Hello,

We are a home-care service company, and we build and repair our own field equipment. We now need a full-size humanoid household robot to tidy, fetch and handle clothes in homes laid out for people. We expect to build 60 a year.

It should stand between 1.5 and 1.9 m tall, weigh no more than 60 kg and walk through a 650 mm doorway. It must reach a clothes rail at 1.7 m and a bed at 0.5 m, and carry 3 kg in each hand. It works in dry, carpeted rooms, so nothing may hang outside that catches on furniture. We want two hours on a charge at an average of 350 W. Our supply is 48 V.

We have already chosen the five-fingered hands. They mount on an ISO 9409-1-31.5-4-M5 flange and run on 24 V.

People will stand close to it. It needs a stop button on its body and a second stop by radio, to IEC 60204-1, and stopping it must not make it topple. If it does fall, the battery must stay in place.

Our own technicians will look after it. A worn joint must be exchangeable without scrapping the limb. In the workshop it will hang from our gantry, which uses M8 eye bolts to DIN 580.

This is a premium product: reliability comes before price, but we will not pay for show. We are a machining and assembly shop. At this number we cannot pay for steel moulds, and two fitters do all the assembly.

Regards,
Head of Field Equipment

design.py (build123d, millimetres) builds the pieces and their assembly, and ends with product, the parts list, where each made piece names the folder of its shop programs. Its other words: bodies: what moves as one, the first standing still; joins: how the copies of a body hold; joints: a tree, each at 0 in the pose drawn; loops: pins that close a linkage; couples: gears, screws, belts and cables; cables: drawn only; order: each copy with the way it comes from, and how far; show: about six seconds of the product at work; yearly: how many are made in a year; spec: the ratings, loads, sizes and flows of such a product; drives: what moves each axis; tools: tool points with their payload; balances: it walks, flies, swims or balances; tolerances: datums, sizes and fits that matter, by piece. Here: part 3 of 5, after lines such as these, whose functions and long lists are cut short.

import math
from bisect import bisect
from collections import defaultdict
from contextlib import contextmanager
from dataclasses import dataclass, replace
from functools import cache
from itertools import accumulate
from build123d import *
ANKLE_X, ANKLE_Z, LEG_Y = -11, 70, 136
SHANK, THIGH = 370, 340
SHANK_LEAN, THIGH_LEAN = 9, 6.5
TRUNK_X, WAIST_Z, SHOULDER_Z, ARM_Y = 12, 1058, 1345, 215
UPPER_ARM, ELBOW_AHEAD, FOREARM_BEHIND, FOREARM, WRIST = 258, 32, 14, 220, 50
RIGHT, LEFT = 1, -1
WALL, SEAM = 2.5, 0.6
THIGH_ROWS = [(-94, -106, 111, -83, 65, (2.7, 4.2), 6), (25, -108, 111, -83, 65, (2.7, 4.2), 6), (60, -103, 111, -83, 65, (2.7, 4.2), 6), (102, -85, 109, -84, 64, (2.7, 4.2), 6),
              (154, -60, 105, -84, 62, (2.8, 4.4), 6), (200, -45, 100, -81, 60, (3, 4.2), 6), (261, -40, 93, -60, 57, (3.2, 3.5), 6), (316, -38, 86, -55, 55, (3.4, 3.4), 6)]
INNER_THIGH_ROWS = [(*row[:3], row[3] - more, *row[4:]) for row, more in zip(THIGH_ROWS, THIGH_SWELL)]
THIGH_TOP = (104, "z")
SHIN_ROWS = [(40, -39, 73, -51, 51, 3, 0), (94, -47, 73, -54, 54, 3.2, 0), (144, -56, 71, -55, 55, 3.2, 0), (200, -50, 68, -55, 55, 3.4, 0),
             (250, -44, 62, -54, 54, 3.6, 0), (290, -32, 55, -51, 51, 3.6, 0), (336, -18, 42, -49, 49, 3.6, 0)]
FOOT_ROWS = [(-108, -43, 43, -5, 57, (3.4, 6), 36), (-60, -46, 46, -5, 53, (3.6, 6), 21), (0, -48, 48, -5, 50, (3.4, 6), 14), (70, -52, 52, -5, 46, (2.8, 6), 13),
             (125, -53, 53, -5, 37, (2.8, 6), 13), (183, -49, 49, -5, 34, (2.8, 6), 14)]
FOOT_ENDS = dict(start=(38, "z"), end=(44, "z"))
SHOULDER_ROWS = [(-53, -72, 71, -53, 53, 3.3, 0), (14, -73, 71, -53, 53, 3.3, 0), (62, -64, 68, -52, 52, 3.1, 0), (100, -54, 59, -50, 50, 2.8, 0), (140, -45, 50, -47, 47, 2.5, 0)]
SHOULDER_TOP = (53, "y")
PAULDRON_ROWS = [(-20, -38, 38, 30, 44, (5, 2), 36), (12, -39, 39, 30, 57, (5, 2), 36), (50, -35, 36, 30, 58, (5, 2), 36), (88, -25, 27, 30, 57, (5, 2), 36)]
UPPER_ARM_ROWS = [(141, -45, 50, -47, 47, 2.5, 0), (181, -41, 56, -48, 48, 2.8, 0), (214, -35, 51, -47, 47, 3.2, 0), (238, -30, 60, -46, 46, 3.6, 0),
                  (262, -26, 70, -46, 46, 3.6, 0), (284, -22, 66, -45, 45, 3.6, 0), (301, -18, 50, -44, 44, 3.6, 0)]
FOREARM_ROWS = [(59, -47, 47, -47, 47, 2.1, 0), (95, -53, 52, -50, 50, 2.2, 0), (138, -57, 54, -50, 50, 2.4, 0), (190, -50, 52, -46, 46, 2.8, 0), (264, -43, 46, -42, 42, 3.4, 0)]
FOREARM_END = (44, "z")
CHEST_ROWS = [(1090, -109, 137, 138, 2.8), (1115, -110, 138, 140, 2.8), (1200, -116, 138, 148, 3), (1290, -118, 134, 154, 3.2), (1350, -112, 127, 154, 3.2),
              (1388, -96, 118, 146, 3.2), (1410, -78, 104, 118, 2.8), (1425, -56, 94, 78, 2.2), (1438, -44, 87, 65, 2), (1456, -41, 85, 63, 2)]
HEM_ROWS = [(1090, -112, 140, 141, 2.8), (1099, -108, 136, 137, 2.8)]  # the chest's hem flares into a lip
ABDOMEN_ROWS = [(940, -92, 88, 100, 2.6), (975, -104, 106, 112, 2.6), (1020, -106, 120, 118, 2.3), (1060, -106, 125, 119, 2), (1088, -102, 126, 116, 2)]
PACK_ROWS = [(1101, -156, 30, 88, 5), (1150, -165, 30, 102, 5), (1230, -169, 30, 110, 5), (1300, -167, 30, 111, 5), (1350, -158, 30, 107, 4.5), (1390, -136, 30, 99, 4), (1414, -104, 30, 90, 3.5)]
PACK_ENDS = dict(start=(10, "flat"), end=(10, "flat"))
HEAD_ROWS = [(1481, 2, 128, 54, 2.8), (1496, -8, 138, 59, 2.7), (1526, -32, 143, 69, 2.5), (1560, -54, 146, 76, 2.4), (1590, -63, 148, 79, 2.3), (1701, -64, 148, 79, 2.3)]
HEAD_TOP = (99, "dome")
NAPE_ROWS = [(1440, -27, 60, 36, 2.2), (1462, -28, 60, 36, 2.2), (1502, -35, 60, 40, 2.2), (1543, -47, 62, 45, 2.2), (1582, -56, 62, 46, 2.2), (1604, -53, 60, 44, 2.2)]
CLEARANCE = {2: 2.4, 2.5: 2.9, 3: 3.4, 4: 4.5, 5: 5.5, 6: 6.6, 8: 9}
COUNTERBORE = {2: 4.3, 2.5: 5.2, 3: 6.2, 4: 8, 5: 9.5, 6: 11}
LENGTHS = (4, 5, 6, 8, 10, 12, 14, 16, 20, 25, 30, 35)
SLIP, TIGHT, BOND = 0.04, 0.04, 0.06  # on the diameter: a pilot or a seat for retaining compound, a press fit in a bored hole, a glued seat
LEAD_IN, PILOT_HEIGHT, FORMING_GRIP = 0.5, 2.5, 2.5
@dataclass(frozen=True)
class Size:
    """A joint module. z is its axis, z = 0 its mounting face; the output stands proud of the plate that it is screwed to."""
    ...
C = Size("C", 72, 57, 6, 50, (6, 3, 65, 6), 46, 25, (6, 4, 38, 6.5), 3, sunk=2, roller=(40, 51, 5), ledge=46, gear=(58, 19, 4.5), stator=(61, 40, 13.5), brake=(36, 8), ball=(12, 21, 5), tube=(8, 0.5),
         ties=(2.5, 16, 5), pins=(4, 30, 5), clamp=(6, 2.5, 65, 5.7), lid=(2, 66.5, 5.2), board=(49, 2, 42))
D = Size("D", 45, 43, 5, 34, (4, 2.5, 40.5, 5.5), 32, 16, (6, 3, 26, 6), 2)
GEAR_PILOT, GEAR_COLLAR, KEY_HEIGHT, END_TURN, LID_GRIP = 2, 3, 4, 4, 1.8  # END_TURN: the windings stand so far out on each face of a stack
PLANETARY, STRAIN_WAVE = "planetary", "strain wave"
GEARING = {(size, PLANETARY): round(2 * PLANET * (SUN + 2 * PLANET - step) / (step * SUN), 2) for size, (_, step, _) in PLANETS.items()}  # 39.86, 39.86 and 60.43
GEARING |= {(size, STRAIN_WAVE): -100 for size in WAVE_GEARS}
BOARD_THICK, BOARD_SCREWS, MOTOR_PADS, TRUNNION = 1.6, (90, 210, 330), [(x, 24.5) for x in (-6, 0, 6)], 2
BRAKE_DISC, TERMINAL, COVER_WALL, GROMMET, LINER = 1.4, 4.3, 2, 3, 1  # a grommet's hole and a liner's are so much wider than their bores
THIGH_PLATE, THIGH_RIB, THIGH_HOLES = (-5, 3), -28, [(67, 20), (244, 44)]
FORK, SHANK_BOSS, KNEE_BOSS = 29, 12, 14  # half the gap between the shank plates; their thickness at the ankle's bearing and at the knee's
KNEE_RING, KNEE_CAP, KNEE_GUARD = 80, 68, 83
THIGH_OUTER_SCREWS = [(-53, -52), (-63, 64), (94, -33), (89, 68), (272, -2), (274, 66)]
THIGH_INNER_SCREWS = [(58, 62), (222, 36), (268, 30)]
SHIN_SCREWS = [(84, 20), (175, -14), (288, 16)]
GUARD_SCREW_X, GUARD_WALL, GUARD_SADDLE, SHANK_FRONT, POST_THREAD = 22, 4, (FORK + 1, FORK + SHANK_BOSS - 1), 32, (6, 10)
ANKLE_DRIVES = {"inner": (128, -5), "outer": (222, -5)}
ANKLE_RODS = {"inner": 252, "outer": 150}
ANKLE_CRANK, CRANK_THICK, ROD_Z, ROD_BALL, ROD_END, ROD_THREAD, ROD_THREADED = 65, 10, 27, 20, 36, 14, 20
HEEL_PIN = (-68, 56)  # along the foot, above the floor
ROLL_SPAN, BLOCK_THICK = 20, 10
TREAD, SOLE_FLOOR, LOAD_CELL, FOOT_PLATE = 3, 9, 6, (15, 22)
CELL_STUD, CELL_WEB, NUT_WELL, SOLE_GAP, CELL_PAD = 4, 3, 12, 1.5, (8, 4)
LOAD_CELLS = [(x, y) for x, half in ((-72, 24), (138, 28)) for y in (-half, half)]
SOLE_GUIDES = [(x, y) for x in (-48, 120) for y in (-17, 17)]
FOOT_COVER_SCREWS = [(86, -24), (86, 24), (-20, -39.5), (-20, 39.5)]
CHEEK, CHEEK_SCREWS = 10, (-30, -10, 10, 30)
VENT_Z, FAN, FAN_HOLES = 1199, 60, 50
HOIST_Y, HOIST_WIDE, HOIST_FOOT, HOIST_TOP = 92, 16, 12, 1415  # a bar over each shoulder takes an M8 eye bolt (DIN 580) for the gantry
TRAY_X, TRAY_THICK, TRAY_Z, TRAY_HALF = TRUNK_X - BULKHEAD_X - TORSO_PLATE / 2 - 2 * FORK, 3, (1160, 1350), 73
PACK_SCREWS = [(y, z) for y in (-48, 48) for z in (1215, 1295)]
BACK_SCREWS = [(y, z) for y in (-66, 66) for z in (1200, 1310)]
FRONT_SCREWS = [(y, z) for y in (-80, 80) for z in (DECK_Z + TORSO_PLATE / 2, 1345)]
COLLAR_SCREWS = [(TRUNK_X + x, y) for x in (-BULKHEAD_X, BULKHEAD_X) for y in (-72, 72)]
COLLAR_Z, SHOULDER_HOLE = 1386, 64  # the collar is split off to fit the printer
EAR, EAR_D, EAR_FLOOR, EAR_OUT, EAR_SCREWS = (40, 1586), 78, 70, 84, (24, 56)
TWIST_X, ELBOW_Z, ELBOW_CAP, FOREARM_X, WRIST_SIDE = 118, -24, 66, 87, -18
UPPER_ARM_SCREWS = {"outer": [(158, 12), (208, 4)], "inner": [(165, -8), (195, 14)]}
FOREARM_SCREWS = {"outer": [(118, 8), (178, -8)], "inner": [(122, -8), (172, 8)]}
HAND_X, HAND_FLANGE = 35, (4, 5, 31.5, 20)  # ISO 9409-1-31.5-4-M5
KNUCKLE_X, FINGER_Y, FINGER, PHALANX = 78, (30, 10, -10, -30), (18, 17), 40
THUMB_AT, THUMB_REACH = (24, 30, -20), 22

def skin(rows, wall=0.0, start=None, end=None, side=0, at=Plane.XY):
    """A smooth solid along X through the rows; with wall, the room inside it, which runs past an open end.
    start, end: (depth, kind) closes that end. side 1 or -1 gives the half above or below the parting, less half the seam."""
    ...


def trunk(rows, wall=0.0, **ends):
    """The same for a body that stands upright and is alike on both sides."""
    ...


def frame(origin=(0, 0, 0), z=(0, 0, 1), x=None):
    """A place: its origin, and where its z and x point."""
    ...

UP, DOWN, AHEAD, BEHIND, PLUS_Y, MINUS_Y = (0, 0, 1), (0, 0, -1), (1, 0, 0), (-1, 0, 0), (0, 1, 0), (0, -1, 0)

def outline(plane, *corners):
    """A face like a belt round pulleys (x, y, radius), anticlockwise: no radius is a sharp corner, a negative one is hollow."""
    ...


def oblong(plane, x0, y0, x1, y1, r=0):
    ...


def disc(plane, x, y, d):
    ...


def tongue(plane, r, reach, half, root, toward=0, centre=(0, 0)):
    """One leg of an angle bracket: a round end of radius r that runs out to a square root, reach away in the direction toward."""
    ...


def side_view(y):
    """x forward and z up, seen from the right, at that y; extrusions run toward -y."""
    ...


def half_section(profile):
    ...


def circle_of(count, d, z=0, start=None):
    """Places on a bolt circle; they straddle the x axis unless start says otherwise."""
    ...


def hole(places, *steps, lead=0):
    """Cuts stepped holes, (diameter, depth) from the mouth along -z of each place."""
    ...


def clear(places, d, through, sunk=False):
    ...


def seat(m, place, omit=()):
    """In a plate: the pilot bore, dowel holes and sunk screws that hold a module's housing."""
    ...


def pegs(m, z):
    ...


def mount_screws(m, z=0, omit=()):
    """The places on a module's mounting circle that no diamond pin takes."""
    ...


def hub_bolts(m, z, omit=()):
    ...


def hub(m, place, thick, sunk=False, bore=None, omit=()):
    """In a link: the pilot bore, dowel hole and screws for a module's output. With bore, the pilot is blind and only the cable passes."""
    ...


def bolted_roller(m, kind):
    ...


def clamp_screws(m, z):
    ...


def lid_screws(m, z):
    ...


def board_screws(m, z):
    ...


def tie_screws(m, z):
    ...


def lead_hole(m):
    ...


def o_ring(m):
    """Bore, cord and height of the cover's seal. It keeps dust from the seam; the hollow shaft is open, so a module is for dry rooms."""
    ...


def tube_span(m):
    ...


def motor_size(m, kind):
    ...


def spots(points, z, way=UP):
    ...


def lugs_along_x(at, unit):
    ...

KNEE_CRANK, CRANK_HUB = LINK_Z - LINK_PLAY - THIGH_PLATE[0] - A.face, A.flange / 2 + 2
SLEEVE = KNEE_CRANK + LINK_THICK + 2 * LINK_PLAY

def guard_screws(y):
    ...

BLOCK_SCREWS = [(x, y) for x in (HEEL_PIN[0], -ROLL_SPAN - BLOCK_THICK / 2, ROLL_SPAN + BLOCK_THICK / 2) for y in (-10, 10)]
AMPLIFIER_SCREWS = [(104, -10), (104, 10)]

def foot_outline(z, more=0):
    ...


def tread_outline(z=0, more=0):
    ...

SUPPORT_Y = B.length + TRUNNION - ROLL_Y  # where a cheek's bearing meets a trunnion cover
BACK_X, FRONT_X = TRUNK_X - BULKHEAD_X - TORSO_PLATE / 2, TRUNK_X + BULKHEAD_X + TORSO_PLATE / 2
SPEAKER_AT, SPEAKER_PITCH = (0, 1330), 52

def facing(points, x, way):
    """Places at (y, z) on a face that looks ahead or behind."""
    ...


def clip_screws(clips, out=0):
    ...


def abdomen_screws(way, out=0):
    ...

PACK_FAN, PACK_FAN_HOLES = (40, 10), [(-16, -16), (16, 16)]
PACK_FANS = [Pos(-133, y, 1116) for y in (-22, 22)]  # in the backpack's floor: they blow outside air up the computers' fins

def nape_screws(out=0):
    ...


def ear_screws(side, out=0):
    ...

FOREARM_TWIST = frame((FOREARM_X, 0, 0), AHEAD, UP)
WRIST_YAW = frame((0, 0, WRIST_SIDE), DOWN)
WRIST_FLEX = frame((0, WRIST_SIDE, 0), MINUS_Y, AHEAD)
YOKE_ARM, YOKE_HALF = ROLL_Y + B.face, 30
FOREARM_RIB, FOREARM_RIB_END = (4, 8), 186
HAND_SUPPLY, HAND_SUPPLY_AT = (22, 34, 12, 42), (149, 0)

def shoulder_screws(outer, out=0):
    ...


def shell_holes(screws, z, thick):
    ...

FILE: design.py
@cache
def make_forearm_frame():
    face, r = FOREARM_X + D.face, D.flange / 2 + 2
    with BuildPart() as arm:
        extrude(outline(Plane.XY.offset(WRIST_SIDE - D.plate), (face, -r), (FOREARM - 34, -r - 16, -16), (FOREARM, 0, D.d / 2 + 2), (FOREARM - 34, r + 16, -16), (face, r)), D.plate)
        extrude(tongue(Plane.YZ.offset(face), r, D.plate - WRIST_SIDE, r, D.plate, -90), D.plate)
        extrude(oblong(Plane.XY.offset(WRIST_SIDE), face, -r, FOREARM_RIB_END, r), FOREARM_RIB[1])
        extrude(oblong(Plane.XY.offset(WRIST_SIDE), face + D.plate, FOREARM_RIB[0] - r, FOREARM, r - FOREARM_RIB[0], 5.5), FOREARM_RIB[1], mode=Mode.SUBTRACT)
        hub(D, FOREARM_TWIST, D.plate)
        seat(D, Pos(FOREARM, 0, 0) * WRIST_YAW)
        shell_holes(FOREARM_SCREWS, WRIST_SIDE, D.plate)
        hole(spots(lugs_along_x(HAND_SUPPLY_AT, HAND_SUPPLY), WRIST_SIDE), (3, D.plate))
    return arm.part


@cache
def make_wrist_link():
    face, r, root = WRIST_SIDE - D.face, D.flange / 2 + 2, (WRIST - 20, WRIST + 6)
    with BuildPart() as link:
        extrude(outline(Plane.XY.offset(face - D.plate), (0, 0, r), (root[1], WRIST_SIDE), (root[1] - 12, -4, 12)), D.plate)
        extrude(outline(side_view(WRIST_SIDE), (root[0], face - D.plate), (WRIST - 5, face - D.plate), (WRIST, 0, D.d / 2 + 2)), D.plate)
        hub(D, WRIST_YAW, D.plate)
        seat(D, Pos(WRIST, 0, 0) * WRIST_FLEX)
    return link.part


def hand_screws(x):
    return [frame((x, 0, 0), BEHIND) * p for p in circle_of(HAND_FLANGE[0], HAND_FLANGE[2])]


HAND_PLATE = 9

def make_hand_adapter():
    """Alike on both sides of its XY plane."""
    face, r = WRIST_SIDE - D.face, D.flange / 2 + 2
    with BuildPart() as adapter:
        extrude(tongue(side_view(face), r, HAND_X, r, HAND_PLATE), D.plate)
        extrude(tongue(Plane.YZ.offset(HAND_X - HAND_PLATE), 22, D.plate - face, r, D.plate, 180), HAND_PLATE)
        hub(D, WRIST_FLEX, D.plate)
        hole([frame((HAND_X, 0, 0), AHEAD)], (HAND_FLANGE[3], HAND_PLATE), lead=LEAD_IN)
        clear(hand_screws(HAND_X - HAND_PLATE), HAND_FLANGE[1], HAND_PLATE, sunk=True)
    return adapter.part


# The bought hand: x along the fingers, y to the thumb, z out of its back.
PALM = [(0, 24, -22, 22, 21), (14, 33, -21, 17, 14), (40, 39, -18, 13, 10), (KNUCKLE_X - 10, 41, -12, 10, 7)]
LUG = 6


def knuckle(x, y):
    """A lug with its pin, which the next segment straddles."""
    extrude(tongue(side_view(y + LUG / 2), 6, 12, 6, 0, 180, (x, 0)), LUG)
    extrude(disc(side_view(y + FINGER[0] / 2), x, 0, 3), FINGER[0])


def phalanx(length, tip):
    width, thick = FINGER
    with BuildPart() as segment:
        end = [(length, 1.5, thick / 2 - 2)] if tip else [(length - 14, -thick / 2 + 4, 4), (length - 14, thick / 2 - 4, 4)]
        extrude(outline(side_view(width / 2), (0, 0, thick / 2), *end), width)
        fillet(segment.faces().filter_by(Axis.Y).edges(), 3)
        extrude(oblong(side_view(LUG / 2 + 0.2), -12, -12, 7.5, 12), LUG + 0.4, mode=Mode.SUBTRACT)
        hole([frame((0, width / 2, 0), PLUS_Y)], (3.06, width))
        if not tip:
            knuckle(length, 0)
    return segment.part


def make_finger():
    return phalanx(PHALANX, False)


def make_fingertip():
    return phalanx(PHALANX - 6, True)


@cache
def make_palm():
    x, y, z = THUMB_AT
    with BuildPart() as palm:
        loft([oblong(Plane.YZ.offset(at), -half, low, half, high, r) for at, half, low, high, r in PALM], ruled=True)
        extrude(disc(Plane.YZ, 0, 0, HAND_FLANGE[3] - SLIP), -PILOT_HEIGHT)
        extrude(oblong(Plane.YZ.offset(x - 8.2), y - 13, z - 20, y + 20, z + 13), 16.4, mode=Mode.SUBTRACT)
        for start in (x - 12.2, x + 8.2):
            extrude(outline(Plane.YZ.offset(start), (y, z, 5), (y - 12, z + 12, 5)), 4)
        extrude(disc(Plane.YZ.offset(x - 10), y, z, 4), 20)
        for finger in FINGER_Y:
            knuckle(KNUCKLE_X, finger)
        hole(hand_screws(0), (HAND_FLANGE[1], 9))
    return palm.part


def make_hand_back():
    """The pale cover on the back of the hand."""
    with BuildPart() as back:
        loft([oblong(Plane.YZ.offset(at), -half + 6, high, half - 6, high + 3, 1.2) for at, half, _, high, _ in PALM[1:]], ruled=True)
    return back.part


def make_thumb_base():
    """Turns about x; y points to its knuckle."""
    with BuildPart() as base:
        extrude(outline(Plane.YZ.offset(-8), (0, 0, 8), (THUMB_REACH - 16, 0, 6)), 16)
        extrude(outline(Plane.XY.offset(-LUG / 2), (0, 9, 6), (0, THUMB_REACH, 6)), LUG)
        extrude(disc(Plane.XY.offset(-FINGER[0] / 2), 0, THUMB_REACH, 3), FINGER[0])
        hole([frame((8, 0, 0), AHEAD)], (4.06, 16))
    return base.part


# ---------------------------------------------------------------- shells, cut from the skin
FLOOR, BOSS, WELL, PILOT = 4, 10, 6.5, 2.3  # under a shell's screw heads; across its bosses and the holes down them; the hole for a thread-forming screw


def prism(face, depth):
    return Solid.extrude(face, face.normal_at() * depth)


def across(*corners, z=(-200, 200)):
    """A cutter that runs along z."""
    return prism(outline(Plane.XY.offset(z[0]), *corners), z[1] - z[0])


def sideways(*corners, y=(-200, 200)):
    """A cutter that runs along y."""
    return prism(outline(side_view(y[1]), *corners), y[1] - y[0])


def block(x, y, z):
    return Solid.make_box(x[1] - x[0], y[1] - y[0], z[1] - z[0], Plane((x[0], y[0], z[0])))


def column(place, d, start=0, length=150):
    return Solid.make_cylinder(d / 2, length, Plane(place * Pos(0, 0, start)))


def wells(places):
    """Sunk holes for M3 screws, down the bosses that stand on these places."""
    well = Solid.revolve(half_section([(0, -1), (1.7, -1), (1.7, FLOOR), (WELL / 2, FLOOR), (WELL / 2, 160), (0, 160)]), 360, Axis.Z)
    return [well.moved(p) for p in places]


def shell(outside, room, screwed=(), formed=(), cuts=(), pads=(), boss=BOSS, reach=0):
    """The skin less its room. Bosses stand on the places screwed (a screw from outside) and formed (a thread-forming screw from inside);
    reach is the length of their feet, where these stand beyond the parting."""
    bosses = [column(p, boss) for p in screwed] + [column(p, 7) for p in formed] + list(pads)
    with BuildPart() as piece:
        add(outside, clean=False)
        add(room.cut(*bosses) if bosses else room, mode=Mode.SUBTRACT, clean=False)
        for cut in cuts:
            add(cut, mode=Mode.SUBTRACT, clean=False)
        if reach:
            add([column(p, boss - 0.6, 0, reach + 2) for p in screwed] + [column(p, 6.6, 0, reach + 2) for p in formed], clean=False)
        if screwed or formed:
            add(wells(screwed) + [column(p, PILOT, -1, 9) for p in formed], mode=Mode.SUBTRACT, clean=False)
    with BuildPart() as laid:
        add(max(piece.solids(), key=lambda s: s.volume), clean=False)
    return laid.part


def half_shell(rows, side, ends={}, **features):
    return shell(skin(rows, side=side, **ends), skin(rows, WALL, side=side, **ends), **features)


GLUE_LINE, THIGH_JOINT, PACK_JOINT, FACE_JOINT, HATCH = 0.05, 160, 1250, 94, 57  # shells larger than the printer are joined from several prints
LAP, LAP_THICK, LAP_GAP = 6, 2, 0.2  # at each joint one print has a lip that lies under the other


def lip(body, root, reach, gap=LAP_GAP):
    """A strip under the wall of body(wall): it grows out of the wall inside root, and runs on clear of it inside reach."""
    return (body(WALL / 2) & root).fuse(body(WALL + gap) & reach).cut(body(WALL + LAP_THICK))


def lap(body, axis, at, side, **limits):
    """The lip of a joint across axis, for the print on that side; limits are its span along the two other axes."""
    zone = lambda a, b, less: block(**{k: (u + less, v - less) for k, (u, v) in limits.items()}, **{axis: sorted((at + side * a, at + side * b))})
    return lip(body, zone(0.5, LAP, 0), zone(-LAP, LAP - 1, 1))


def part_of(whole, *joints, lips=(), turn=0):
    """What lies on one side of each joint, (plane, side), with its lips; turn: as it stands in the printer."""
    with BuildPart() as piece:
        add(whole, clean=False)
        for plane, side in joints:
            extrude(oblong(plane.offset(side * GLUE_LINE / 2), -2000, -2000, 2000, 2000), -side * 400, mode=Mode.SUBTRACT, clean=False)
        for strip in lips:
            add(strip, clean=False)
    with BuildPart() as laid:
        add(max(piece.solids(), key=lambda s: s.volume).rotate(Axis.Z, turn), clean=False)
    return laid.part


THIGH_END, RIB_LAND = 306, 35
THIGH_TRIM = [(THIGH_END, 70), (296, 0), (285, -20), (240, -23), (176, -50, 8), (168, -90)]  # round the knee and its link
THIGH_CUT = [(THIGH_END, 120), *THIGH_TRIM, (400, -90), (400, 120)]


def thigh_screws(outer, out=0):
    return spots(THIGH_OUTER_SCREWS, THIGH_PLATE[1] + out) if outer else spots(THIGH_INNER_SCREWS, THIGH_PLATE[0] - out, DOWN)


@cache
def outer_thigh_room(wall):
    tip = THIGH_ROWS[0][0] + wall
    draft = sideways((-130, 0), (tip + 0.5, 0), (tip + 4.5, 70), (-130, 70))  # 3 degrees on the end
    rows = [(*row[:6], row[6] + 1.2 * bool(wall)) for row in THIGH_ROWS]  # inside and outside are widest at one height, for an even wall
    return skin(rows, wall, side=1, start=THIGH_TOP).cut(draft)


@cache
def make_outer_thigh_shell():
    """Formed from sheet; three printed ribs are glued into it and take the screws."""
    holes = [column(p, WELL) for p in thigh_screws(True)]
    return shell(outer_thigh_room(0), outer_thigh_room(WALL), cuts=[across(*THIGH_CUT), holes])


@cache
def make_thigh_rib(k):
    """Two bosses, and a band that joins them under the shell."""
    pair = slice(2 * k, 2 * k + 2)
    feet, band = thigh_screws(True)[pair], across(*((x, y, 4) for x, y in THIGH_OUTER_SCREWS[pair]), z=(12, 80))
    with BuildPart() as rib:
        add(band.cut(outer_thigh_room(WALL + 3)), clean=False)
        add([column(p, BOSS, 0, 70) for p in feet], clean=False)
        add(band.fuse(*(column(p, BOSS + 4, 9, 70) for p in feet)).cut(outer_thigh_room(WALL + 0.1)), mode=Mode.SUBTRACT, clean=False)
        add(wells(feet), mode=Mode.SUBTRACT, clean=False)
        if k == 0:  # where the shell falls away steeply, the front boss ends in a land
            x, y = THIGH_OUTER_SCREWS[1]
            add(block((x - BOSS, x + 0.5), (y - 1, y + BOSS), (RIB_LAND, 80)), mode=Mode.SUBTRACT, clean=False)
    return rib.part


@cache
def inner_thigh():
    top = across((-120, -130), (140, -130), (128, -62), (76, -38), (66, 30), (40, 62), (22, 130), (-120, 130))
    knee = across((THIGH_END, 120), *THIGH_TRIM[:3], (250, -22), (250, -60), (400, -60), (400, 120))
    window = across(*THIGH_TRIM[2:], (285, -90), z=(-47.5, 70))
    return half_shell(INNER_THIGH_ROWS, -1, dict(start=THIGH_TOP), screwed=thigh_screws(False), cuts=[top, knee, window])


def make_inner_thigh_top():
    strip = lap(lambda wall: skin(INNER_THIGH_ROWS, wall, side=-1, start=THIGH_TOP), "x", THIGH_JOINT, -1, y=(-120, 120), z=(-120, 0))
    return part_of(inner_thigh(), (Plane.YZ.offset(THIGH_JOINT), -1), lips=[strip])


def make_inner_thigh_shell():
    return part_of(inner_thigh(), (Plane.YZ.offset(THIGH_JOINT), 1))


def shin_screws(side, out=0):
    return spots(SHIN_SCREWS, side * (FORK + C.plate + out), (0, 0, side))


@cache
def shin_shell(side):
    knee = across((0, -80), (116, -80), (116, -42), (80, -30.5), (44, -22), (51, 27), (72, 85), (0, 85))
    calf = across((30, -90), (152, -90), (152, -44), (86, -22), (30, -15), z=(-FORK - 14.5, FORK + 14.5))
    heel = across((166, -90), (400, -90), (400, 22), (332, 21), (296, 3), (256, -23), (182, -29))
    crank = across((76, -90), (200, -90), (200, -28), (86, -20), (76, -40), z=(-70, -8))
    return half_shell(SHIN_ROWS, side, screwed=shin_screws(side), cuts=[knee, calf, heel] + [crank] * (side < 0))


def make_outer_shin_shell():
    return shin_shell(1)


def make_inner_shin_shell():
    return shin_shell(-1)


def make_knee_guard():
    def crown(wall, start, angle):
        hub, z = KNEE_RING / 2 + 2 - bool(wall), 44 - wall
        section = outline(Plane.XZ, (hub, -z), (56, -24, 20 - wall), (KNEE_GUARD - 46, 0, 46 - wall), (56, 24, 20 - wall), (hub, z))
        return Solid.revolve(section.rotate(Axis.Z, start), angle, Axis.Z)

    (inside, outside), front, top, plates = GUARD_SADDLE, GUARD_SCREW_X + 6, KNEE_RING / 2 + 4, FORK + SHANK_BOSS + SEAM
    feet, sides = guard_screws(SHANK_FRONT), [sorted((side * inside, side * outside)) for side in (-1, 1)]
    saddle = [(-12.5, 30), (0, 0, -SHANK_FRONT), (front, SHANK_FRONT), (front, top), (-17, top)]
    with BuildPart() as guard:
        add(shell(crown(0, 30, 84), crown(GUARD_WALL, 29, 86), pads=[block((-KNEE_GUARD, front), (0, KNEE_GUARD), z) for z in sides]), clean=False)
        add([across(*saddle, z=z) for z in sides], clean=False)  # two saddles stand on the shank plates and take a kneeling load
        add(block((GUARD_SCREW_X, KNEE_RING / 2), (0, SHANK_FRONT), (-plates, plates)), mode=Mode.SUBTRACT, clean=False)
        add(wells(feet), mode=Mode.SUBTRACT, clean=False)
    return guard.part


def make_foot_cover():
    mouth = across((-74, -14, 22), (22, -10, 26), (22, 10, 26), (-74, 14, 22), z=(0, 90))
    ankle = across((0, -13, 26), (0, 13, 26), z=(33, 90))
    slit = across((30, -18), (58, -12, 6), (58, 12, 6), (30, 18), z=(30, 90))
    heel = sideways((-92, 46), (-40, 42), (-40, 90), (-92, 90))
    return shell(skin(FOOT_ROWS, side=1, **FOOT_ENDS), skin(FOOT_ROWS, WALL, **FOOT_ENDS), formed=spots(FOOT_COVER_SCREWS, FOOT_PLATE[1]), cuts=[mouth, ankle, slit, heel, prism(foot_outline(0, 0.6), FOOT_PLATE[1])])


def make_sole():
    """The dark rim round the sole plate."""
    with BuildPart() as sole:
        add(skin([(*row[:6], row[6] - SOLE_GAP + SEAM) for row in FOOT_ROWS], side=-1, **FOOT_ENDS), clean=False)
        extrude(oblong(Plane.XY.offset(TREAD), -150, -80, 220, 80), -20, mode=Mode.SUBTRACT, clean=False)
        extrude(oblong(Plane.XY.offset(FOOT_ROWS[0][-1]), -150, -80, 220, 80), 20, mode=Mode.SUBTRACT, clean=False)
        extrude(foot_outline(SOLE_FLOOR, SOLE_GAP), 60, mode=Mode.SUBTRACT, clean=False)
        extrude(tread_outline(0, -1.2), SOLE_FLOOR, mode=Mode.SUBTRACT, clean=False)
    return sole.part


@cache
def shoulder_skins():
    return skin(SHOULDER_ROWS, start=SHOULDER_TOP), skin(SHOULDER_ROWS, WALL, start=SHOULDER_TOP)


SHOULDER_SPLIT, ARMPIT = -3, 46


@cache
def make_outer_shoulder_shell():
    outside, room = shoulder_skins()
    below = sideways((-80, -80), (160, -80), (160, SHOULDER_SPLIT), (ARMPIT, SHOULDER_SPLIT), (ARMPIT - 14, -34), (-20, -34), (-40, -16), (-80, -16))
    front = across((-70, 30), (-40, 30), (4, YOKE_ARM - 3), (4, YOKE_ARM + CHEEK + 2), (-70, YOKE_ARM + CHEEK + 2))
    rear = across((-70, -SUPPORT_Y - CHEEK - 4), (4, -SUPPORT_Y - CHEEK - 4), (4, 5 - SUPPORT_Y), (-40, -33), (-70, -33))
    under = [block((-70, ARMPIT), y, (-80, 0)) for y in ((YOKE_ARM - 2.5, YOKE_ARM + CHEEK + 1.5), (-SUPPORT_Y - CHEEK - 4.5, 2 - SUPPORT_Y))]
    land = block((-70, -44), (-80, -SUPPORT_Y - CHEEK), (-80, 80))  # blunts the rear slot's edge
    return shell(outside.fuse(skin(PAULDRON_ROWS, end=(7, "flat"))), room, screwed=shoulder_screws(True), cuts=[below, front, rear, under, land])


@cache
def make_inner_shoulder_shell():
    above = sideways((-80, -80), (ARMPIT + SEAM, -80), (ARMPIT + SEAM, SHOULDER_SPLIT - SEAM), (160, SHOULDER_SPLIT - SEAM), (160, 80), (-80, 80))
    return shell(*shoulder_skins(), screwed=shoulder_screws(False), cuts=[above])


def elbow_window(d):
    return column(Pos(UPPER_ARM, ELBOW_AHEAD, -80), d, 0, 160)


@cache
def make_outer_upper_arm_shell():
    crook, mouth = across((225, 44), (UPPER_ARM, 44), (UPPER_ARM, 48), (320, 48), (320, 90), (225, 90)), across((284, 30), (292, 4), (301, -12), (320, -12), (320, 90), (262, 90), z=(-26, 26))
    drive, slit = column(Pos(UPPER_ARM, ELBOW_AHEAD, ELBOW_Z), C.d + 2, 0, C.length + 1), across((261, -9, 2), (283, -9, 2), z=(20, 80))
    return half_shell(UPPER_ARM_ROWS, 1, formed=spots(UPPER_ARM_SCREWS["outer"], ELBOW_Z), reach=-ELBOW_Z, cuts=[elbow_window(ELBOW_CAP + 2), drive, crook, mouth, slit])


@cache
def make_inner_upper_arm_shell():
    sweep = across((UPPER_ARM, ELBOW_AHEAD - 32), (320, ELBOW_AHEAD - 34), (320, 110), (223, 110), (223, ELBOW_AHEAD), z=(-80, 10))
    return half_shell(UPPER_ARM_ROWS, -1, screwed=spots(UPPER_ARM_SCREWS["inner"], ELBOW_Z - C.plate, DOWN), cuts=[elbow_window(C.d + 5), sweep])


WRIST_SLOT_X, WRIST_SLOT_Z = (FOREARM - 6, 300), (WRIST_SIDE - D.face - D.plate - 4.5, 27)


def forearm_cuts():
    return [block(WRIST_SLOT_X, (-80, 80), WRIST_SLOT_Z)]


@cache
def make_outer_forearm_shell():
    return half_shell(FOREARM_ROWS, 1, dict(end=FOREARM_END), formed=spots(FOREARM_SCREWS["outer"], WRIST_SIDE), reach=-WRIST_SIDE, cuts=forearm_cuts())


@cache
def make_inner_forearm_shell():
    z = WRIST_SLOT_Z[0] - 1
    rim = skin(FOREARM_ROWS, side=-1, end=FOREARM_END).split(Plane.XY.offset(z), Keep.BOTTOM).faces().sort_by(Axis.Z)[-1]
    land = block(WRIST_SLOT_X, (-80, 80), (z - 1, z + 2)).cut(Pos(0, 0, -2) * prism(rim, 5))  # blunts the tongue's edge
    return half_shell(FOREARM_ROWS, -1, dict(end=FOREARM_END), screwed=spots(FOREARM_SCREWS["inner"], WRIST_SIDE - D.plate, DOWN), cuts=[*forearm_cuts(), land])


def make_elbow_cap(outer):
    """The outer one stands on the drive's cover, the inner one lies on the elbow link; each has a notch for the cable."""
    d, height = (ELBOW_CAP, 14) if outer else (52, 6)
    with BuildPart() as cap:
        revolve(half_section([(0, height), (d / 2 - 2, height), (d / 2, height - 2), (d / 2, 0), (d / 2 - 5, 0), (d / 2 - 5, height - 2), (0, height - 2)]), Axis.Z)
        extrude(oblong(Plane.XY, -d, -6, 0, 6), 9 if outer else height - 2, mode=Mode.SUBTRACT)
    return cap.part


@cache
def chest_skin(wall):
    return trunk(CHEST_ROWS, wall)


def chest_skins():
    return chest_skin(0), chest_skin(WALL)


@cache
def hemmed_skins():
    return chest_skin(0).fuse(trunk(HEM_ROWS)), chest_skin(WALL)


def armholes():
    return [column(frame((TRUNK_X, side * 108, SHOULDER_Z), (0, side, 0)), 2 * SHOULDER_HOLE) for side in (-1, 1)]


def chest_seam(front):
    """All that the other chest shell and the collar take."""
    step, top = (SEAM / 2 if front else -SEAM / 2), COLLAR_Z - SEAM
    seam = [(84 + step, 1080), (56 + step, 1150), (56 + step, 1250), (TRUNK_X + step, 1290), (TRUNK_X + step, top)]
    return sideways((-200, 1080), *seam, (200, top), (200, 1500), (-200, 1500)) if front else sideways(*seam[::-1], (200, 1080), (200, 1500), (-200, 1500), (-200, top))


def vent_slots():
    """An oval of upright slots, set off by half a slot from row to row."""
    slots = []
    for k in range(-3, 4):
        x, reach = TRUNK_X + 2 + 9 * k, 48 * math.sqrt(1 - (k / 3.7) ** 2)
        ends = [-reach, *((-16, 16) if k % 2 == 0 else (0,)), reach]
        slots += [sideways((x, VENT_Z + a + 4, 2.2), (x, VENT_Z + b - 4, 2.2)) for a, b in zip(ends, ends[1:])]
    return slots


def back_screws(out=0):
    return facing(BACK_SCREWS, TRAY_X - TRAY_THICK - out, BEHIND)


@cache
def back():
    hatch = block((-200, -60), (1 - HATCH, HATCH - 1), (1146, 1400))
    return shell(*hemmed_skins(), screwed=back_screws(), cuts=[chest_seam(False), armholes(), hatch, vent_slots()])


BACK_TURN = 25


def make_back_shell(side):
    return part_of(back(), (Plane.XZ.offset(side * HATCH), side), turn=-side * BACK_TURN)


def make_back_hem():
    strips = [lap(chest_skin, "y", side * HATCH, -side, x=(-200, -60), z=(1102, 1143)) for side in (-1, 1)]
    return part_of(back(), *((Plane.XZ.offset(side * HATCH), -side) for side in (RIGHT, LEFT)), (Plane.XY.offset(1145), -1), lips=strips)


@cache
def chest():
    grille = [column(frame((FRONT_X + 30, y, SPEAKER_AT[1] + z), AHEAD), 3) for y in (-12, -4, 4, 12) for z in (-8, 0, 8)]
    return shell(*hemmed_skins(), screwed=facing(FRONT_SCREWS, FRONT_X, AHEAD), cuts=[chest_seam(True), armholes(), grille])


def make_chest_shell(side):
    strips = [lap(chest_skin, "y", 0, -1, x=(60, 200), z=span) for span in ((1102, 1316), (1344, 1382)) if side == RIGHT]
    return part_of(chest(), (Plane.XZ, side), lips=strips)


def make_collar(front):
    other = block((-200, TRUNK_X + SEAM / 2) if front else (TRUNK_X - SEAM / 2, 200), (-200, 200), (1000, 1500))
    neckline = sideways((-60, 1455), (110, 1433), (110, 1480), (-60, 1480))
    rims = [column(Pos(TRUNK_X, side * 167, COLLAR_Z), 100) for side in (-1, 1)]
    eyes = [column(Pos(TRUNK_X, side * HOIST_Y, COLLAR_Z), 27) for side in (-1, 1)]
    return shell(*chest_skins(), screwed=spots(COLLAR_SCREWS, COLLAR_Z), cuts=[block((-200, 200), (-200, 200), (1000, COLLAR_Z)), other, armholes(), rims, neckline, eyes])


PANEL_X, PANEL_WELL, STOP_PAD = -133, 24, 34  # on the backpack's left side: the stop stands proud on a pad, the others lie in wells
PANEL = {"Stop button": (113, 1278), "Power button": (93, 1226), "Charge socket": (93, 1190)}  # y and z of the seat


def panel_place(name):
    return frame((PANEL_X, *PANEL[name]), PLUS_Y)


def pack_screws(out=0):
    return facing(PACK_SCREWS, TRAY_X - TRAY_THICK - out, BEHIND)


@cache
def pack_skin(wall):
    roof = [(z - 0.6 * wall, *rest) for z, *rest in PACK_ROWS[-2:]]  # keeps the wall where the roof runs nearly level
    return trunk(PACK_ROWS[:-2] + roof, wall, **PACK_ENDS)


def pack_fan_screws():
    return [fan * p for fan in PACK_FANS for p in spots(PACK_FAN_HOLES, 0)]


@cache
def backpack():
    handle = sideways((-149, 1392, 12), (-148, 1336, 10), (-116, 1380, 10), y=(-56, 56))  # to steady the robot by; it is lifted by its hoist bars
    grip = prism(oblong(Plane.YZ.offset(-200), -44, 1346, 44, 1379, 8), 90)  # the fans' air leaves here
    (stop, *sunk), (x, y, z), floor = [panel_place(name) for name in PANEL], PACK_FANS[1].position, PACK_ROWS[0][0] + WALL
    chest_room = trunk(CHEST_ROWS, -SEAM)
    land = prism(chest_room.split(Plane.XY.offset(PACK_ROWS[-1][0] - 1.2), Keep.BOTTOM).faces().sort_by(Axis.Z)[-1], 5)  # blunts the roof's front edge
    cuts = [chest_room, land, block((-62, 100), (-200, 200), (1000, 1500)), grip, column(stop, STOP_PAD - 2 * WALL, -25, 22), [column(p, PANEL_WELL) for p in sunk], [column(p, 16.3, -10) for p in (stop, *sunk)]]
    inlet = [[column(fan, PACK_FAN[0] - 3, floor - z, 20) for fan in PACK_FANS],  # under the backpack
             [across((x + k, side * y - 11, 2), (x + k, side * y + 11, 2), z=(floor - 10, floor + 1)) for k in (-12, -6, 0, 6, 12) for side in (-1, 1)],
             [column(p, CLEARANCE[3], -20, 21) for p in pack_fan_screws()], [column(p, COUNTERBORE[3], -30, 30 - FORMING_GRIP) for p in pack_fan_screws()]]
    pads = [column(p, PANEL_WELL + 2 * WALL, -3) for p in sunk] + [block((x - 40, x + 21), (-y - 21, y + 21), (floor - 10, z))]
    return shell(pack_skin(0).fuse(handle, column(stop, STOP_PAD, -24, 24)), pack_skin(WALL), screwed=pack_screws(), pads=pads, cuts=cuts + inlet, boss=14, reach=20)


def make_backpack(side):
    strips = [lap(pack_skin, "z", PACK_JOINT, -1, x=(-200, -106), y=(-150, 150))] if side < 0 else []
    return part_of(backpack(), (Plane.XY.offset(PACK_JOINT), side), lips=strips)


@cache
def abdomen_skins():
    return trunk(ABDOMEN_ROWS), trunk(ABDOMEN_ROWS, WALL)


def make_abdomen_cover(front):
    arch = sideways((-130, 900), (150, 900), (150, 943), (70, 943), (-2, 1000, 14), (-56, 975), (-130, 962))
    other = block((-200, TRUNK_X + SEAM / 2) if front else (TRUNK_X - SEAM / 2, 200), (-200, 200), (900, 1200))
    window = prism(oblong(Plane.YZ.offset(-200), -52, 1016, 52, 1064, 8), 140)
    return shell(*abdomen_skins(), screwed=abdomen_screws(AHEAD if front else BEHIND), cuts=[other, arch] + [window] * (not front))


@cache
def head_skin(wall=0.0):
    return trunk(HEAD_ROWS, wall, end=HEAD_TOP)


BARB, BARB_TOP, ARM_TOP, ARM_THICK = 1, 2.8, 4.8, 3.2  # the ear disc's catches


def ear(side, y):
    return frame((EAR[0], side * y, EAR[1]), (0, side, 0))


VISOR, VISOR_GAP = (122, 1510, 1651), 0.4  # the pane's rear edge, bottom and top; the seam round it
FACE_TONGUE = (68, 63)  # x and y of the screws that hold the face frame's two tongues


def visor_window(more, deeper=0):
    x, low, high = VISOR
    return block((x - more, 200 + deeper), (-100 - deeper, 100 + deeper), (low - more, high + more))


def face_screw(side):
    """Under an ear disc, into a tongue of the face frame."""
    return frame((FACE_TONGUE[0], side * FACE_TONGUE[1], EAR[1]), (0, -side, 0))


@cache
def helmet():
    nape = block((-100, 24), (-49, 49), (1470, 1599))
    rim = sideways((-100, 1470), (27, 1470), (27, 1484), (17, 1497), (-2, 1517), (-24, 1546), (-37, 1567), (-43, 1599), (-100, 1599))
    chin = prism(oblong(Plane.YZ.offset(FACE_JOINT - 1), -26, 1460, 26, 1494, 3), 60)  # clears the neck
    recesses = [column(ear(side, EAR_FLOOR), EAR_D + 0.6) for side in (-1, 1)]
    catches = [block((EAR[0] - EAR_D / 2 - 1.4, EAR[0] + EAR_D / 2 + 1.4), sorted((side * (EAR_FLOOR + 0.1), side * (EAR_FLOOR + BARB_TOP + 0.2))), (EAR[1] - 4, EAR[1] + 4)) for side in (-1, 1)]
    pads = [column(ear(side, EAR_FLOOR - WALL), EAR_D + 6) for side in (-1, 1)] + [column(face_screw(side), BOSS, -6, 6) for side in (-1, 1)]
    sunk = [[column(face_screw(side), d, -20, 20 - short) for side in (-1, 1)] for d, short in ((CLEARANCE[3], -1), (COUNTERBORE[3], FORMING_GRIP))]
    return shell(head_skin(), head_skin(WALL), screwed=ear_screws(-1) + ear_screws(1), pads=pads, cuts=[nape, rim, chin, visor_window(VISOR_GAP), recesses, catches, *sunk], boss=9.5)


def make_helmet():
    strips = [lap(head_skin, "x", FACE_JOINT, -1, y=y, z=z) for y, z in (((-100, 100), (1598, 1720)), ((-100, 0), (1500, 1574)), ((0, 100), (1500, 1574)))]
    return part_of(helmet(), (Plane.YZ.offset(FACE_JOINT), -1), lips=strips)


def make_face_frame():
    """It has a ledge for the visor, and comes off with it, for the camera."""
    x, y = FACE_TONGUE
    ledge = lip(head_skin, visor_window(LAP).cut(visor_window(VISOR_GAP, 1)), visor_window(LAP - 1).cut(visor_window(-3, 1)), 0.1)
    tongues = [(block((x - 6, VISOR[0] - LAP - 1), sorted((side * y, side * (y - 8))), (EAR[1] - 6, EAR[1] + 6)) & head_skin(WALL / 2)).cut(column(face_screw(side), PILOT, -1, 10)) for side in (-1, 1)]
    return part_of(helmet(), (Plane.YZ.offset(FACE_JOINT), 1), lips=[ledge, *tongues])


def make_visor():
    """A closed pane of tinted sheet, which the camera looks through."""
    return shell(head_skin() & visor_window(0), head_skin(WALL))


@cache
def make_ear_panel():
    arch = sideways((-21, 1545), (-3, 1540), (5, 1580), (67, 1556), (83, 1508), (106, 1495), (116, 1502), (115, 1640), (76, 1640, 34), (70, 1586, 88), y=(-100, -49))
    return shell(head_skin(-2.4) & arch, head_skin(-0.1), cuts=[column(ear(-1, 0), EAR_D + 0.8)])


def make_left_ear_panel():
    with BuildPart() as panel:
        add(mirror(make_ear_panel(), Plane.XZ, mode=Mode.PRIVATE), clean=False)
    return panel.part


def make_ear_disc():
    r, height = EAR_D / 2, EAR_OUT - EAR_FLOOR
    with BuildPart() as ear_disc:
        with BuildSketch(Plane.XZ):
            with BuildLine():
                Polyline((0, height - 2), (r - 4, height - 5), (r - 4, 0), (r, 0), (r, height - 4))
                ThreePointArc((r, height - 4), (r - 0.9, height - 2.2), (r - 3, height - 1.5))
                ThreePointArc((r - 3, height - 1.5), (r / 2, height - 0.4), (0, height))
                Line((0, height), (0, height - 2))
            make_face()
        revolve(axis=Axis.Z)
        for turn in (0, 180):  # two catches, each on an arm that runs along the skirt
            free = [(r - 5, 0), (r - ARM_THICK, 0), (r - ARM_THICK, ARM_TOP), (r + 1, ARM_TOP), (r + 1, ARM_TOP + 0.8), (r - 5, ARM_TOP + 0.8)]
            barb = [(r - 1, 0), (r, 0), (r + BARB, 1.4), (r + BARB, BARB_TOP - BARB), (r, BARB_TOP), (r - 1, BARB_TOP)]
            for profile, start, angle, mode in ((free, -21, 26, Mode.SUBTRACT), ([(r - 5, 0), (r + 1, 0), (r + 1, ARM_TOP), (r - 5, ARM_TOP)], 3.5, 1.5, Mode.SUBTRACT), (barb, -3.5, 7, Mode.ADD)):
                revolve(half_section(profile).rotate(Axis.Z, turn + start), Axis.Z, angle, mode=mode)
    return ear_disc.part


def make_nape():
    """Its foot sweeps forward inside the collar, as far as the neck's rod lets it."""
    sweep, toe = sideways((100, 1451), (100, 1620), (-12, 1620), (38, 1490, 39)), block((30, 100), (-50, 50), (1430, 1470))
    return shell(trunk(NAPE_ROWS), trunk(NAPE_ROWS, WALL), screwed=nape_screws(), cuts=[sweep, toe])


# ---------------------------------------------------------------- putting it together
PLACES, BODIES, STEPS = defaultdict(list), defaultdict(list), [[]]
JOINS, JOINTS, DRIVES, COUPLES, LOOPS, CABLES, TOOLS = [], [], [], [], [], [], []
HAND = {RIGHT: "Right", LEFT: "Left"}

@dataclass
class Link:
    """A body and its frame. Places are given for the right side; on the left they are mirrored in the frame's XY plane."""

    name: str
    base: Location
    side: int = RIGHT

    def at(self, place=Location()):
        flip = lambda v: (v.X, v.Y, self.side * v.Z)
        p = Plane(place)
        return self.base * frame(flip(p.origin), flip(p.z_dir), flip(p.x_dir))

    def point(self, *xyz):
        return tuple(round(v, 4) for v in self.at(Pos(*xyz)).position)

    def way(self, direction):
        return tuple(round(v, 7) for v in Plane(self.at(frame(z=tuple(Vector(direction).normalized()), x=tuple(Plane((0, 0, 0), z_dir=direction).x_dir)))).z_dir)

    def shifted(self, place):
        """The same body in another frame."""
        return replace(self, base=self.base * mirror_place(place, self.side))

    def put(self, piece, place=Location()):
        PLACES[piece].append(self.at(place))
        BODIES[self.name].append(name := f"{piece}-{len(PLACES[piece])}")
        return name

    def put_flat(self, piece, place=Location()):
        """A piece that is its own mirror image in its XY plane."""
        return replace(self.shifted(place), side=RIGHT).put(piece)

    def put_handed(self, piece, place=Location()):
        """A piece that is mirrored for the left side."""
        return self.put_flat(f"{HAND[self.side]} {piece}", place)

    def fit(self, copies, way=None, travel=40, path=None):
        """A step of the order: these copies come from that way."""
        step = {"put": [copies] if isinstance(copies, str) else list(copies)}
        if path:
            step["path"] = [[round(v * Vector(move).length, 4) for v in self.way(move)] for move in path]
        elif way:
            step |= {"from": self.way(way), "travel": travel}
        STEPS[-1].append(step)
        return copies

    def add(self, piece, place=Location(), way=None, travel=40, path=None):
        return self.fit(self.put(piece, place), way, travel, path)

    def screw(self, places, d, grip, engagement, travel=0):
        """Socket screws of the longest stock length that the thread takes."""
        length = max(n for n in LENGTHS if n <= grip + engagement + 1e-6)
        self.fit([self.put(f"Screw M{d:g}x{length}", p) for p in places], tuple(Plane(places[0]).z_dir), travel or length + d + 2)

    def liner(self, wall, place, d, length):
        """Lines a cable's hole in the copy wall; place is the hole's mouth."""
        join(self.add(f"Liner {d:g}x{length:g}", place, tuple(Plane(place).z_dir), length + 2), wall, "glue")

    def grommet(self, place, bore, wall):
        return self.add(f"Grommet {bore:g}x{wall:g}", place, tuple(-Plane(place).z_dir), wall + 4)

    def hinge(self, name, at, axis, angle=0, span=None):
        """The next link, turned by angle as drawn; span counts from the straight pose."""
        name = name if name.startswith(("waist", "neck")) else f"{HAND[self.side].lower()} {name}"
        turn = Vector(self.side * axis[0], self.side * axis[1], axis[2])
        child = Link(name, self.shifted(Pos(*at)).base * Location((0, 0, 0), tuple(turn), angle), self.side)
        joint = {"name": name, "type": "hinge", "on": self.name, "moves": name, "at": self.point(*at), "axis": tuple(self.side * v for v in self.way(axis))}
        JOINTS.append(joint | ({"range": [round(v - angle, 2) for v in span]} if span else {}))
        return child


def mirror_place(place, side):
    p, flip = Plane(place), lambda v: (v.X, v.Y, side * v.Z)
    return frame(flip(p.origin), tuple(side * v for v in flip(p.z_dir)), flip(p.x_dir))


@contextmanager
def aside(name):
    """What is put inside is built on the bench, and goes in as one."""
    STEPS.append([])
    yield f"@{name}"
    steps = STEPS.pop()
    STEPS[-1].append({"group": name, "steps": steps})


def join(a, b, how="press"):
    JOINS.append([a, b, how])


def bearing(name, outer_link, outer_place, inner_link, inner_place, way, travel=30):
    rings = [outer_link.put(f"{name} outer ring", outer_place), inner_link.put(f"{name} inner ring", inner_place)]
    return outer_link.fit(rings, way, travel)


@dataclass
class Drive:
    """A module as it stands in the robot: case and out are its two ends, each in the module's own frame."""

    m: Size
    case: Link
    out: Link
    copies: list
    motor: list
    cover: str = ""
    support_ring: str = ""  # the outer ring of the bearing on its trunnion

    def mount(self, side=None, omit=()):
        """Screws the housing to its plate. With side, it comes from there to just before its seat."""
        _, d, _, engagement = self.m.mount
        self.case.fit(self.copies, DOWN, self.m.face + 15, side and [(0, 0, -self.m.face - PILOT_HEIGHT - 1), side])
        grip = self.m.plate - d - 0.2
        self.case.screw(mount_screws(self.m, grip, omit), d, grip, engagement, 40 * (self.case.name == "neck yaw"))

    def bolt(self, thick, sunk=False, omit=()):
        """Screws the next link to the output."""
        d = self.m.bolts[1]
        grip = thick - sunk * (d + 0.2)
        self.out.screw(hub_bolts(self.m, self.m.face + grip, omit), d, grip, self.m.bolts[3])


def module(m, kind, joint, case_link, case_place, out_link, out_place, trunnion=False, blank=False):
    """Builds one joint module on the bench. joint is the link whose hinge the output turns."""
    case, out = Link(case_link.name, case_link.at(case_place)), Link(out_link.name, out_link.at(out_place))
    if m is D:
        parts = [case.put("Servo case"), out.put("Servo output")]
        return Drive(m, case, out, parts, parts)
    s, core, ball, deep = m.name, m.core, "Bearing 6803" if m.ball[0] == 17 else "Bearing 6801", m.length + 5
    rotor, axis = Link(f"{joint.name} rotor", case.base), next(j["axis"] for j in JOINTS if j["name"] == joint.name)

    with aside(f"{joint.name} module") as built:
        if bolted_roller(m, kind):
            roller = bearing(f"Leg roller {s}", case, Location(), out, Location(), None)
            nose = roller[0]
        else:
            nose = case.add(f"Bearing case {s}")
            roller = bearing(f"Crossed roller {core}", case, Pos(0, 0, m.z_gear), out, Pos(0, 0, m.z_gear), DOWN)
            join(roller[0], nose)
        for place in pegs(m, -m.peg - 1):
            join(case.add("Diamond pin", place, UP, 15), nose)
        flange = out.add(f"Flange {core}", way=UP)  # pressed in while an anvil reaches the inner ring's back
        dowel = out.add(f"Dowel {m.dowel}x{2 * m.dowel}", Pos(m.bolts[2] / 2, 0, m.face - m.dowel - 0.5), UP, 20)
        gears = case.fit([case.put(f"Reducer ring {s} {kind}"), out.put(f"Reducer output {s} {kind}"), rotor.put(f"Reducer input {s} {kind}")], DOWN)
        housing = case.add(f"Housing {s}", way=DOWN)
        case.screw(clamp_screws(m, -m.clamp[1] - 0.2), m.clamp[1], -m.z_housing - m.clamp[1] - 0.2, m.clamp[3])
        out.screw(tie_screws(m, m.tie_seat), m.ties[0], m.tie_seat - m.z_gear, m.gear[2])
        stator = case.add(f"Stator {motor_size(m, kind)}", way=DOWN, travel=deep)
        with aside(rotor.name) as spindle:  # both bearings are pressed on while the shaft stands on an anvil
            shaft = rotor.add(f"Rotor shaft {core}")
            front = bearing(ball, case, Pos(0, 0, m.z_ball), rotor, Pos(0, 0, m.z_ball), UP)
            motor = [stator, rotor.add(f"Rotor {motor_size(m, kind)}", way=DOWN)]
            if kind == STRAIN_WAVE:
                join(rotor.add(f"Brake disc {s}", way=DOWN), shaft, "glue")
            rear = bearing(ball, case, Pos(0, 0, m.z_shield - 1.5), rotor, Pos(0, 0, m.z_shield - 1.5), DOWN)
        rotor.fit(spindle, DOWN, deep)  # on a guide mandrel, against the magnets' pull; the outer rings slide into their seats, with retaining compound
        with aside(f"{joint.name} shield") as end:
            shield = case.add(f"End shield {s}")
            case.liner(shield, lead_hole(m), m.lead_way + LINER, m.z_shield - m.z_board)
            if kind == STRAIN_WAVE:
                join(case.add(f"Brake coil {s}", way=UP), shield, "glue")
        case.fit(end, DOWN)
        fast = rotor.add(f"Rotor encoder ring {core}", way=DOWN)
        with aside(f"{joint.name} tube") as lined:
            tube = out.add(f"Cable tube {core}")
            slow = out.add(f"Output encoder ring {core}", way=DOWN)
            mouth = out.add(f"Tube mouth {m.tube_bore:g}", Pos(0, 0, tube_span(m)[0]), DOWN, 10)
        out.fit(lined, DOWN, deep + m.face)  # until it is flush with the floor of the flange's recess
        board = case.add(f"Driver board {m.board[0]}", Pos(0, 0, m.z_board) * Rot(180, 0, 0), DOWN)
        if m is not C:
            join(case.add("Phase terminal", Pos(0, 0, m.z_board - BOARD_THICK) * Rot(180, 0, 0), DOWN, 10), board, "solder")
        case.screw(board_screws(m, m.z_board - BOARD_THICK), m.board[1], BOARD_THICK, 4.5)
        with aside(f"{joint.name} cover") as closed:
            cover = case.add(f"Trunnion cover {s}" if trunnion else f"Cover {s}")
            case.add(f"O-ring {s}", Pos(0, 0, o_ring(m)[2]), UP, 20)
            back, support_ring = Pos(0, 0, -m.length), ""
            if trunnion:  # its bearing is pressed on by the inner ring, while an anvil stands inside the loose cover
                journal = back * frame((0, 0, -TRUNNION), DOWN)
                support_ring, inner_ring = bearing(ball, out, journal, case, journal, DOWN)
                join(inner_ring, cover)
                case.liner(cover, back * Pos(0, 0, COVER_WALL), m.tube[0], COVER_WALL + TRUNNION + m.ball[2])
            else:
                join(case.add("Blanking plug", back, DOWN, 10) if blank else case.grommet(back, m.tube[0], COVER_WALL), cover)
        case.fit(closed, DOWN)
        case.screw(lid_screws(m, m.z_lid - LID_GRIP), m.lid[0], m.z_recess - m.z_lid + LID_GRIP, m.lid[2])
    for a, b in ((gears[0], nose), (roller[1], flange), (dowel, flange), (front[1], shaft), (rear[1], shaft), (slow, tube)):
        join(a, b)
    for a, b in ((gears[1], flange), (gears[2], shaft), (front[0], gears[0]), (motor[0], housing), (motor[1], shaft), (rear[0], shield), (fast, shaft), (tube, flange), (mouth, tube)):
        join(a, b, "glue")
    JOINTS.append({"name": rotor.name, "type": "hinge", "on": case.name, "moves": rotor.name, "at": case.point(0, 0, m.z_stator), "axis": axis})
    COUPLES.append({"follows": rotor.name, "drive": joint.name, "ratio": GEARING[s, kind] * (1 if out.name == joint.name else -1), "between": [gears[2], gears[1]], "unit": True})
    motor_leads(drive := Drive(m, case, out, [built], motor, cover, support_ring), kind)
    return drive


def driven(link, by, rated, peak, speed, **more):
    DRIVES.append({"joint": link.name, "by": by, "rated": rated, "peak": peak, "speed": speed, **more})


def cover_screws(link, places, engagement=6):
    """The M3 screws of a shell; places are the feet of its bosses."""
    link.screw([p * Pos(0, 0, FLOOR) for p in places], 3, FLOOR, engagement)


def forming_screws(link, places):
    """From behind a plate, into the bosses that stand on places."""
    heads = [p * Pos(0, 0, -FORMING_GRIP) * Rot(180, 0, 0) for p in places]
    link.fit([link.put("Forming screw", p) for p in heads], tuple(Plane(heads[0]).z_dir), 14)


def lugged(link, piece, place, lugs, engagement=6, parts=()):
    """A small unit, with its other parts, and the two screws through its lugs."""
    name, *_ = link.fit([link.put(piece, place), *parts], tuple(Plane(place).z_dir), 15)
    link.screw([place * p for p in spots(lugs, 2)], 3, 2, engagement)
    return name


def clip_leads(link, clips, engagement):
    link.fit([link.put("Cable clip", p) for p in clips], tuple(Plane(clips[0]).z_dir), 10)
    link.screw(clip_screws(clips, 2), 3, 2, engagement)


def build_foot(cross, foot):
    """The ankle's cross with the foot on it."""
    sole = foot.shifted(Pos(ANKLE_Z, 0, 0))
    sole = Link(foot.name, sole.base * frame(z=BEHIND, x=PLUS_Y))
    low, high = FOOT_PLATE
    hub_ = cross.add("Ankle cross")
    pin = cross.add("Roll pin", frame(z=PLUS_Y), PLUS_Y, 60)
    join(pin, hub_)
    for end in (1, -1):
        place = frame((0, end * ROLL_SPAN, 0), (0, end, 0), AHEAD)
        with aside(f"{foot.name} block {end}") as built:
            block_ = foot.add("Ankle block", place)
            rings = bearing("Bearing 6001", foot, place, cross, place, (0, -end, 0))
        foot.fit(built, (0, end, 0), 20)
        join(rings[0], block_)
        join(rings[1], pin)
    with aside(f"{foot.name} plate") as built:
        plate = sole.add("Foot plate")
        for pad in sole.fit([sole.put("Cell pad", p) for p in spots(LOAD_CELLS, low)], DOWN, 10):
            join(pad, plate)
        sole.add("Heel block", frame((HEEL_PIN[0], 0, HEEL_PIN[1]), PLUS_Y, DOWN), UP)
        sole.screw(spots(BLOCK_SCREWS[:2], low, DOWN), 5, high - low, 9)
        lugged(sole, "Load cell amplifier", Pos(AMPLIFIER_SCREWS[0][0], 0, high), [(0, y) for _, y in AMPLIFIER_SCREWS])
        sole.add("Foot cover", way=UP, travel=60)
        forming_screws(sole, spots(FOOT_COVER_SCREWS, high))
    sole.fit(built, DOWN, 50)
    sole.screw(spots(BLOCK_SCREWS[2:], low, DOWN), 5, high - low, 9)
    with aside(f"{foot.name} sole") as built:
        pan = sole.add("Sole plate")
        sole.fit([sole.put("Load cell", p) for p in spots(LOAD_CELLS, SOLE_FLOOR)], UP, 20)
        sole.fit([sole.put("Cell nut", p) for p in spots(LOAD_CELLS, SOLE_FLOOR - CELL_WEB, DOWN)], DOWN, 15)
        for bush in sole.fit([sole.put("Sole bush", p) for p in spots(SOLE_GUIDES, SOLE_FLOOR - CELL_WEB)], DOWN, 10):
            join(bush, pan)
        join(sole.add("Sole", way=UP), pan, "glue")
        join(sole.add("Tread", way=DOWN, travel=10), pan, "glue")
    sole.fit(built, DOWN)
    sole.fit([sole.put("Sole screw", p) for p in spots(SOLE_GUIDES, low, DOWN)], DOWN, 25)
    return hub_, sole


def crank_angle(which):
    """Where an ankle crank points when the foot stands flat, and its rod's lower end."""
    heel = (Pos(SHANK, 0, 0) * Rot(0, 0, SHANK_LEAN) * Pos(ANKLE_Z - HEEL_PIN[1], HEEL_PIN[0], 0)).position
    to = heel - Vector(*ANKLE_DRIVES[which])
    return math.degrees(math.atan2(to.Y, to.X) - math.acos((to.length**2 + ANKLE_CRANK**2 - ANKLE_RODS[which] ** 2) / (2 * to.length * ANKLE_CRANK))), heel


def build_rod(which, shank, crank, foot):
    z, (angle, heel) = (1 if which == "outer" else -1), crank_angle(which)
    top = (Pos(*ANKLE_DRIVES[which], z * ROD_Z) * Rot(0, 0, angle) * Pos(ANKLE_CRANK, 0, 0)).position
    heel, length = heel + Vector(0, 0, z * ROD_Z), ANKLE_RODS[which]
    rod = replace(shank.shifted(frame(tuple(top), UP, tuple(heel - top))), name=f"{HAND[shank.side].lower()} {which} rod")
    JOINTS.append({"name": rod.name, "type": "ball", "on": crank.name, "moves": rod.name, "at": rod.point(0, 0, 0), "axis": rod.way(UP), "range": {"tilt": [-12, 12], "lean": [-12, 12], "turn": [-60, 60]}})
    LOOPS.append({"between": [rod.name, foot.name], "type": "ball", "at": rod.point(length, 0, 0), "axis": rod.way(UP)})
    with aside(rod.name) as built:
        rod.add(f"{which.capitalize()} ankle rod", frame((ROD_END - ROD_THREAD, 0, 0), AHEAD))
        for end, body, away in ((Location(), crank, BEHIND), (Pos(length, 0, 0) * Rot(0, 0, 180), foot, AHEAD)):
            rod.add("Jam nut", end * frame((ROD_END, 0, 0), AHEAD), away, 25)
            rod.fit([rod.put("Rod end", end), replace(rod, name=body.name).put("Rod end ball", end)], away, 25)
    shank.fit(built, path=[(-16, 0, 0), (0, -60, 0)])
    replace(rod, name=crank.name).screw([frame((0, 0, -z * ROD_BALL / 2), (0, 0, -z))], 8, ROD_BALL, 10)
    replace(rod, name=foot.name).screw([frame((length, 0, z * ROD_BALL / 2), (0, 0, z))], 8, ROD_BALL, 10)


def link_pivot(link, place, holder):
    """Presses a pivot through the copy holder; place is the face that the link lies beside."""
    join(link.add("Link sleeve", place * Pos(0, 0, -KNEE_CRANK), tuple(-Plane(place).z_dir), SLEEVE + 5), holder)


def link_keeper(link, place):
    end = place * Pos(0, 0, SLEEVE - KNEE_CRANK)
    link.add("Link washer", end, tuple(Plane(place).z_dir), 10)
    link.screw([end * Pos(0, 0, 2)], 8, 2, 14)


def plug(link, name, run, way):
    """The plugs that join two leads, in the middle of a straight run of their cable."""
    a, b = (Vector(p) for p in PLUG_RUNS[run])
    along = (b - a).normalized()
    link.add(name, frame(tuple((a + b) / 2), tuple(along), tuple(Vector(way).cross(along))), way, 30)
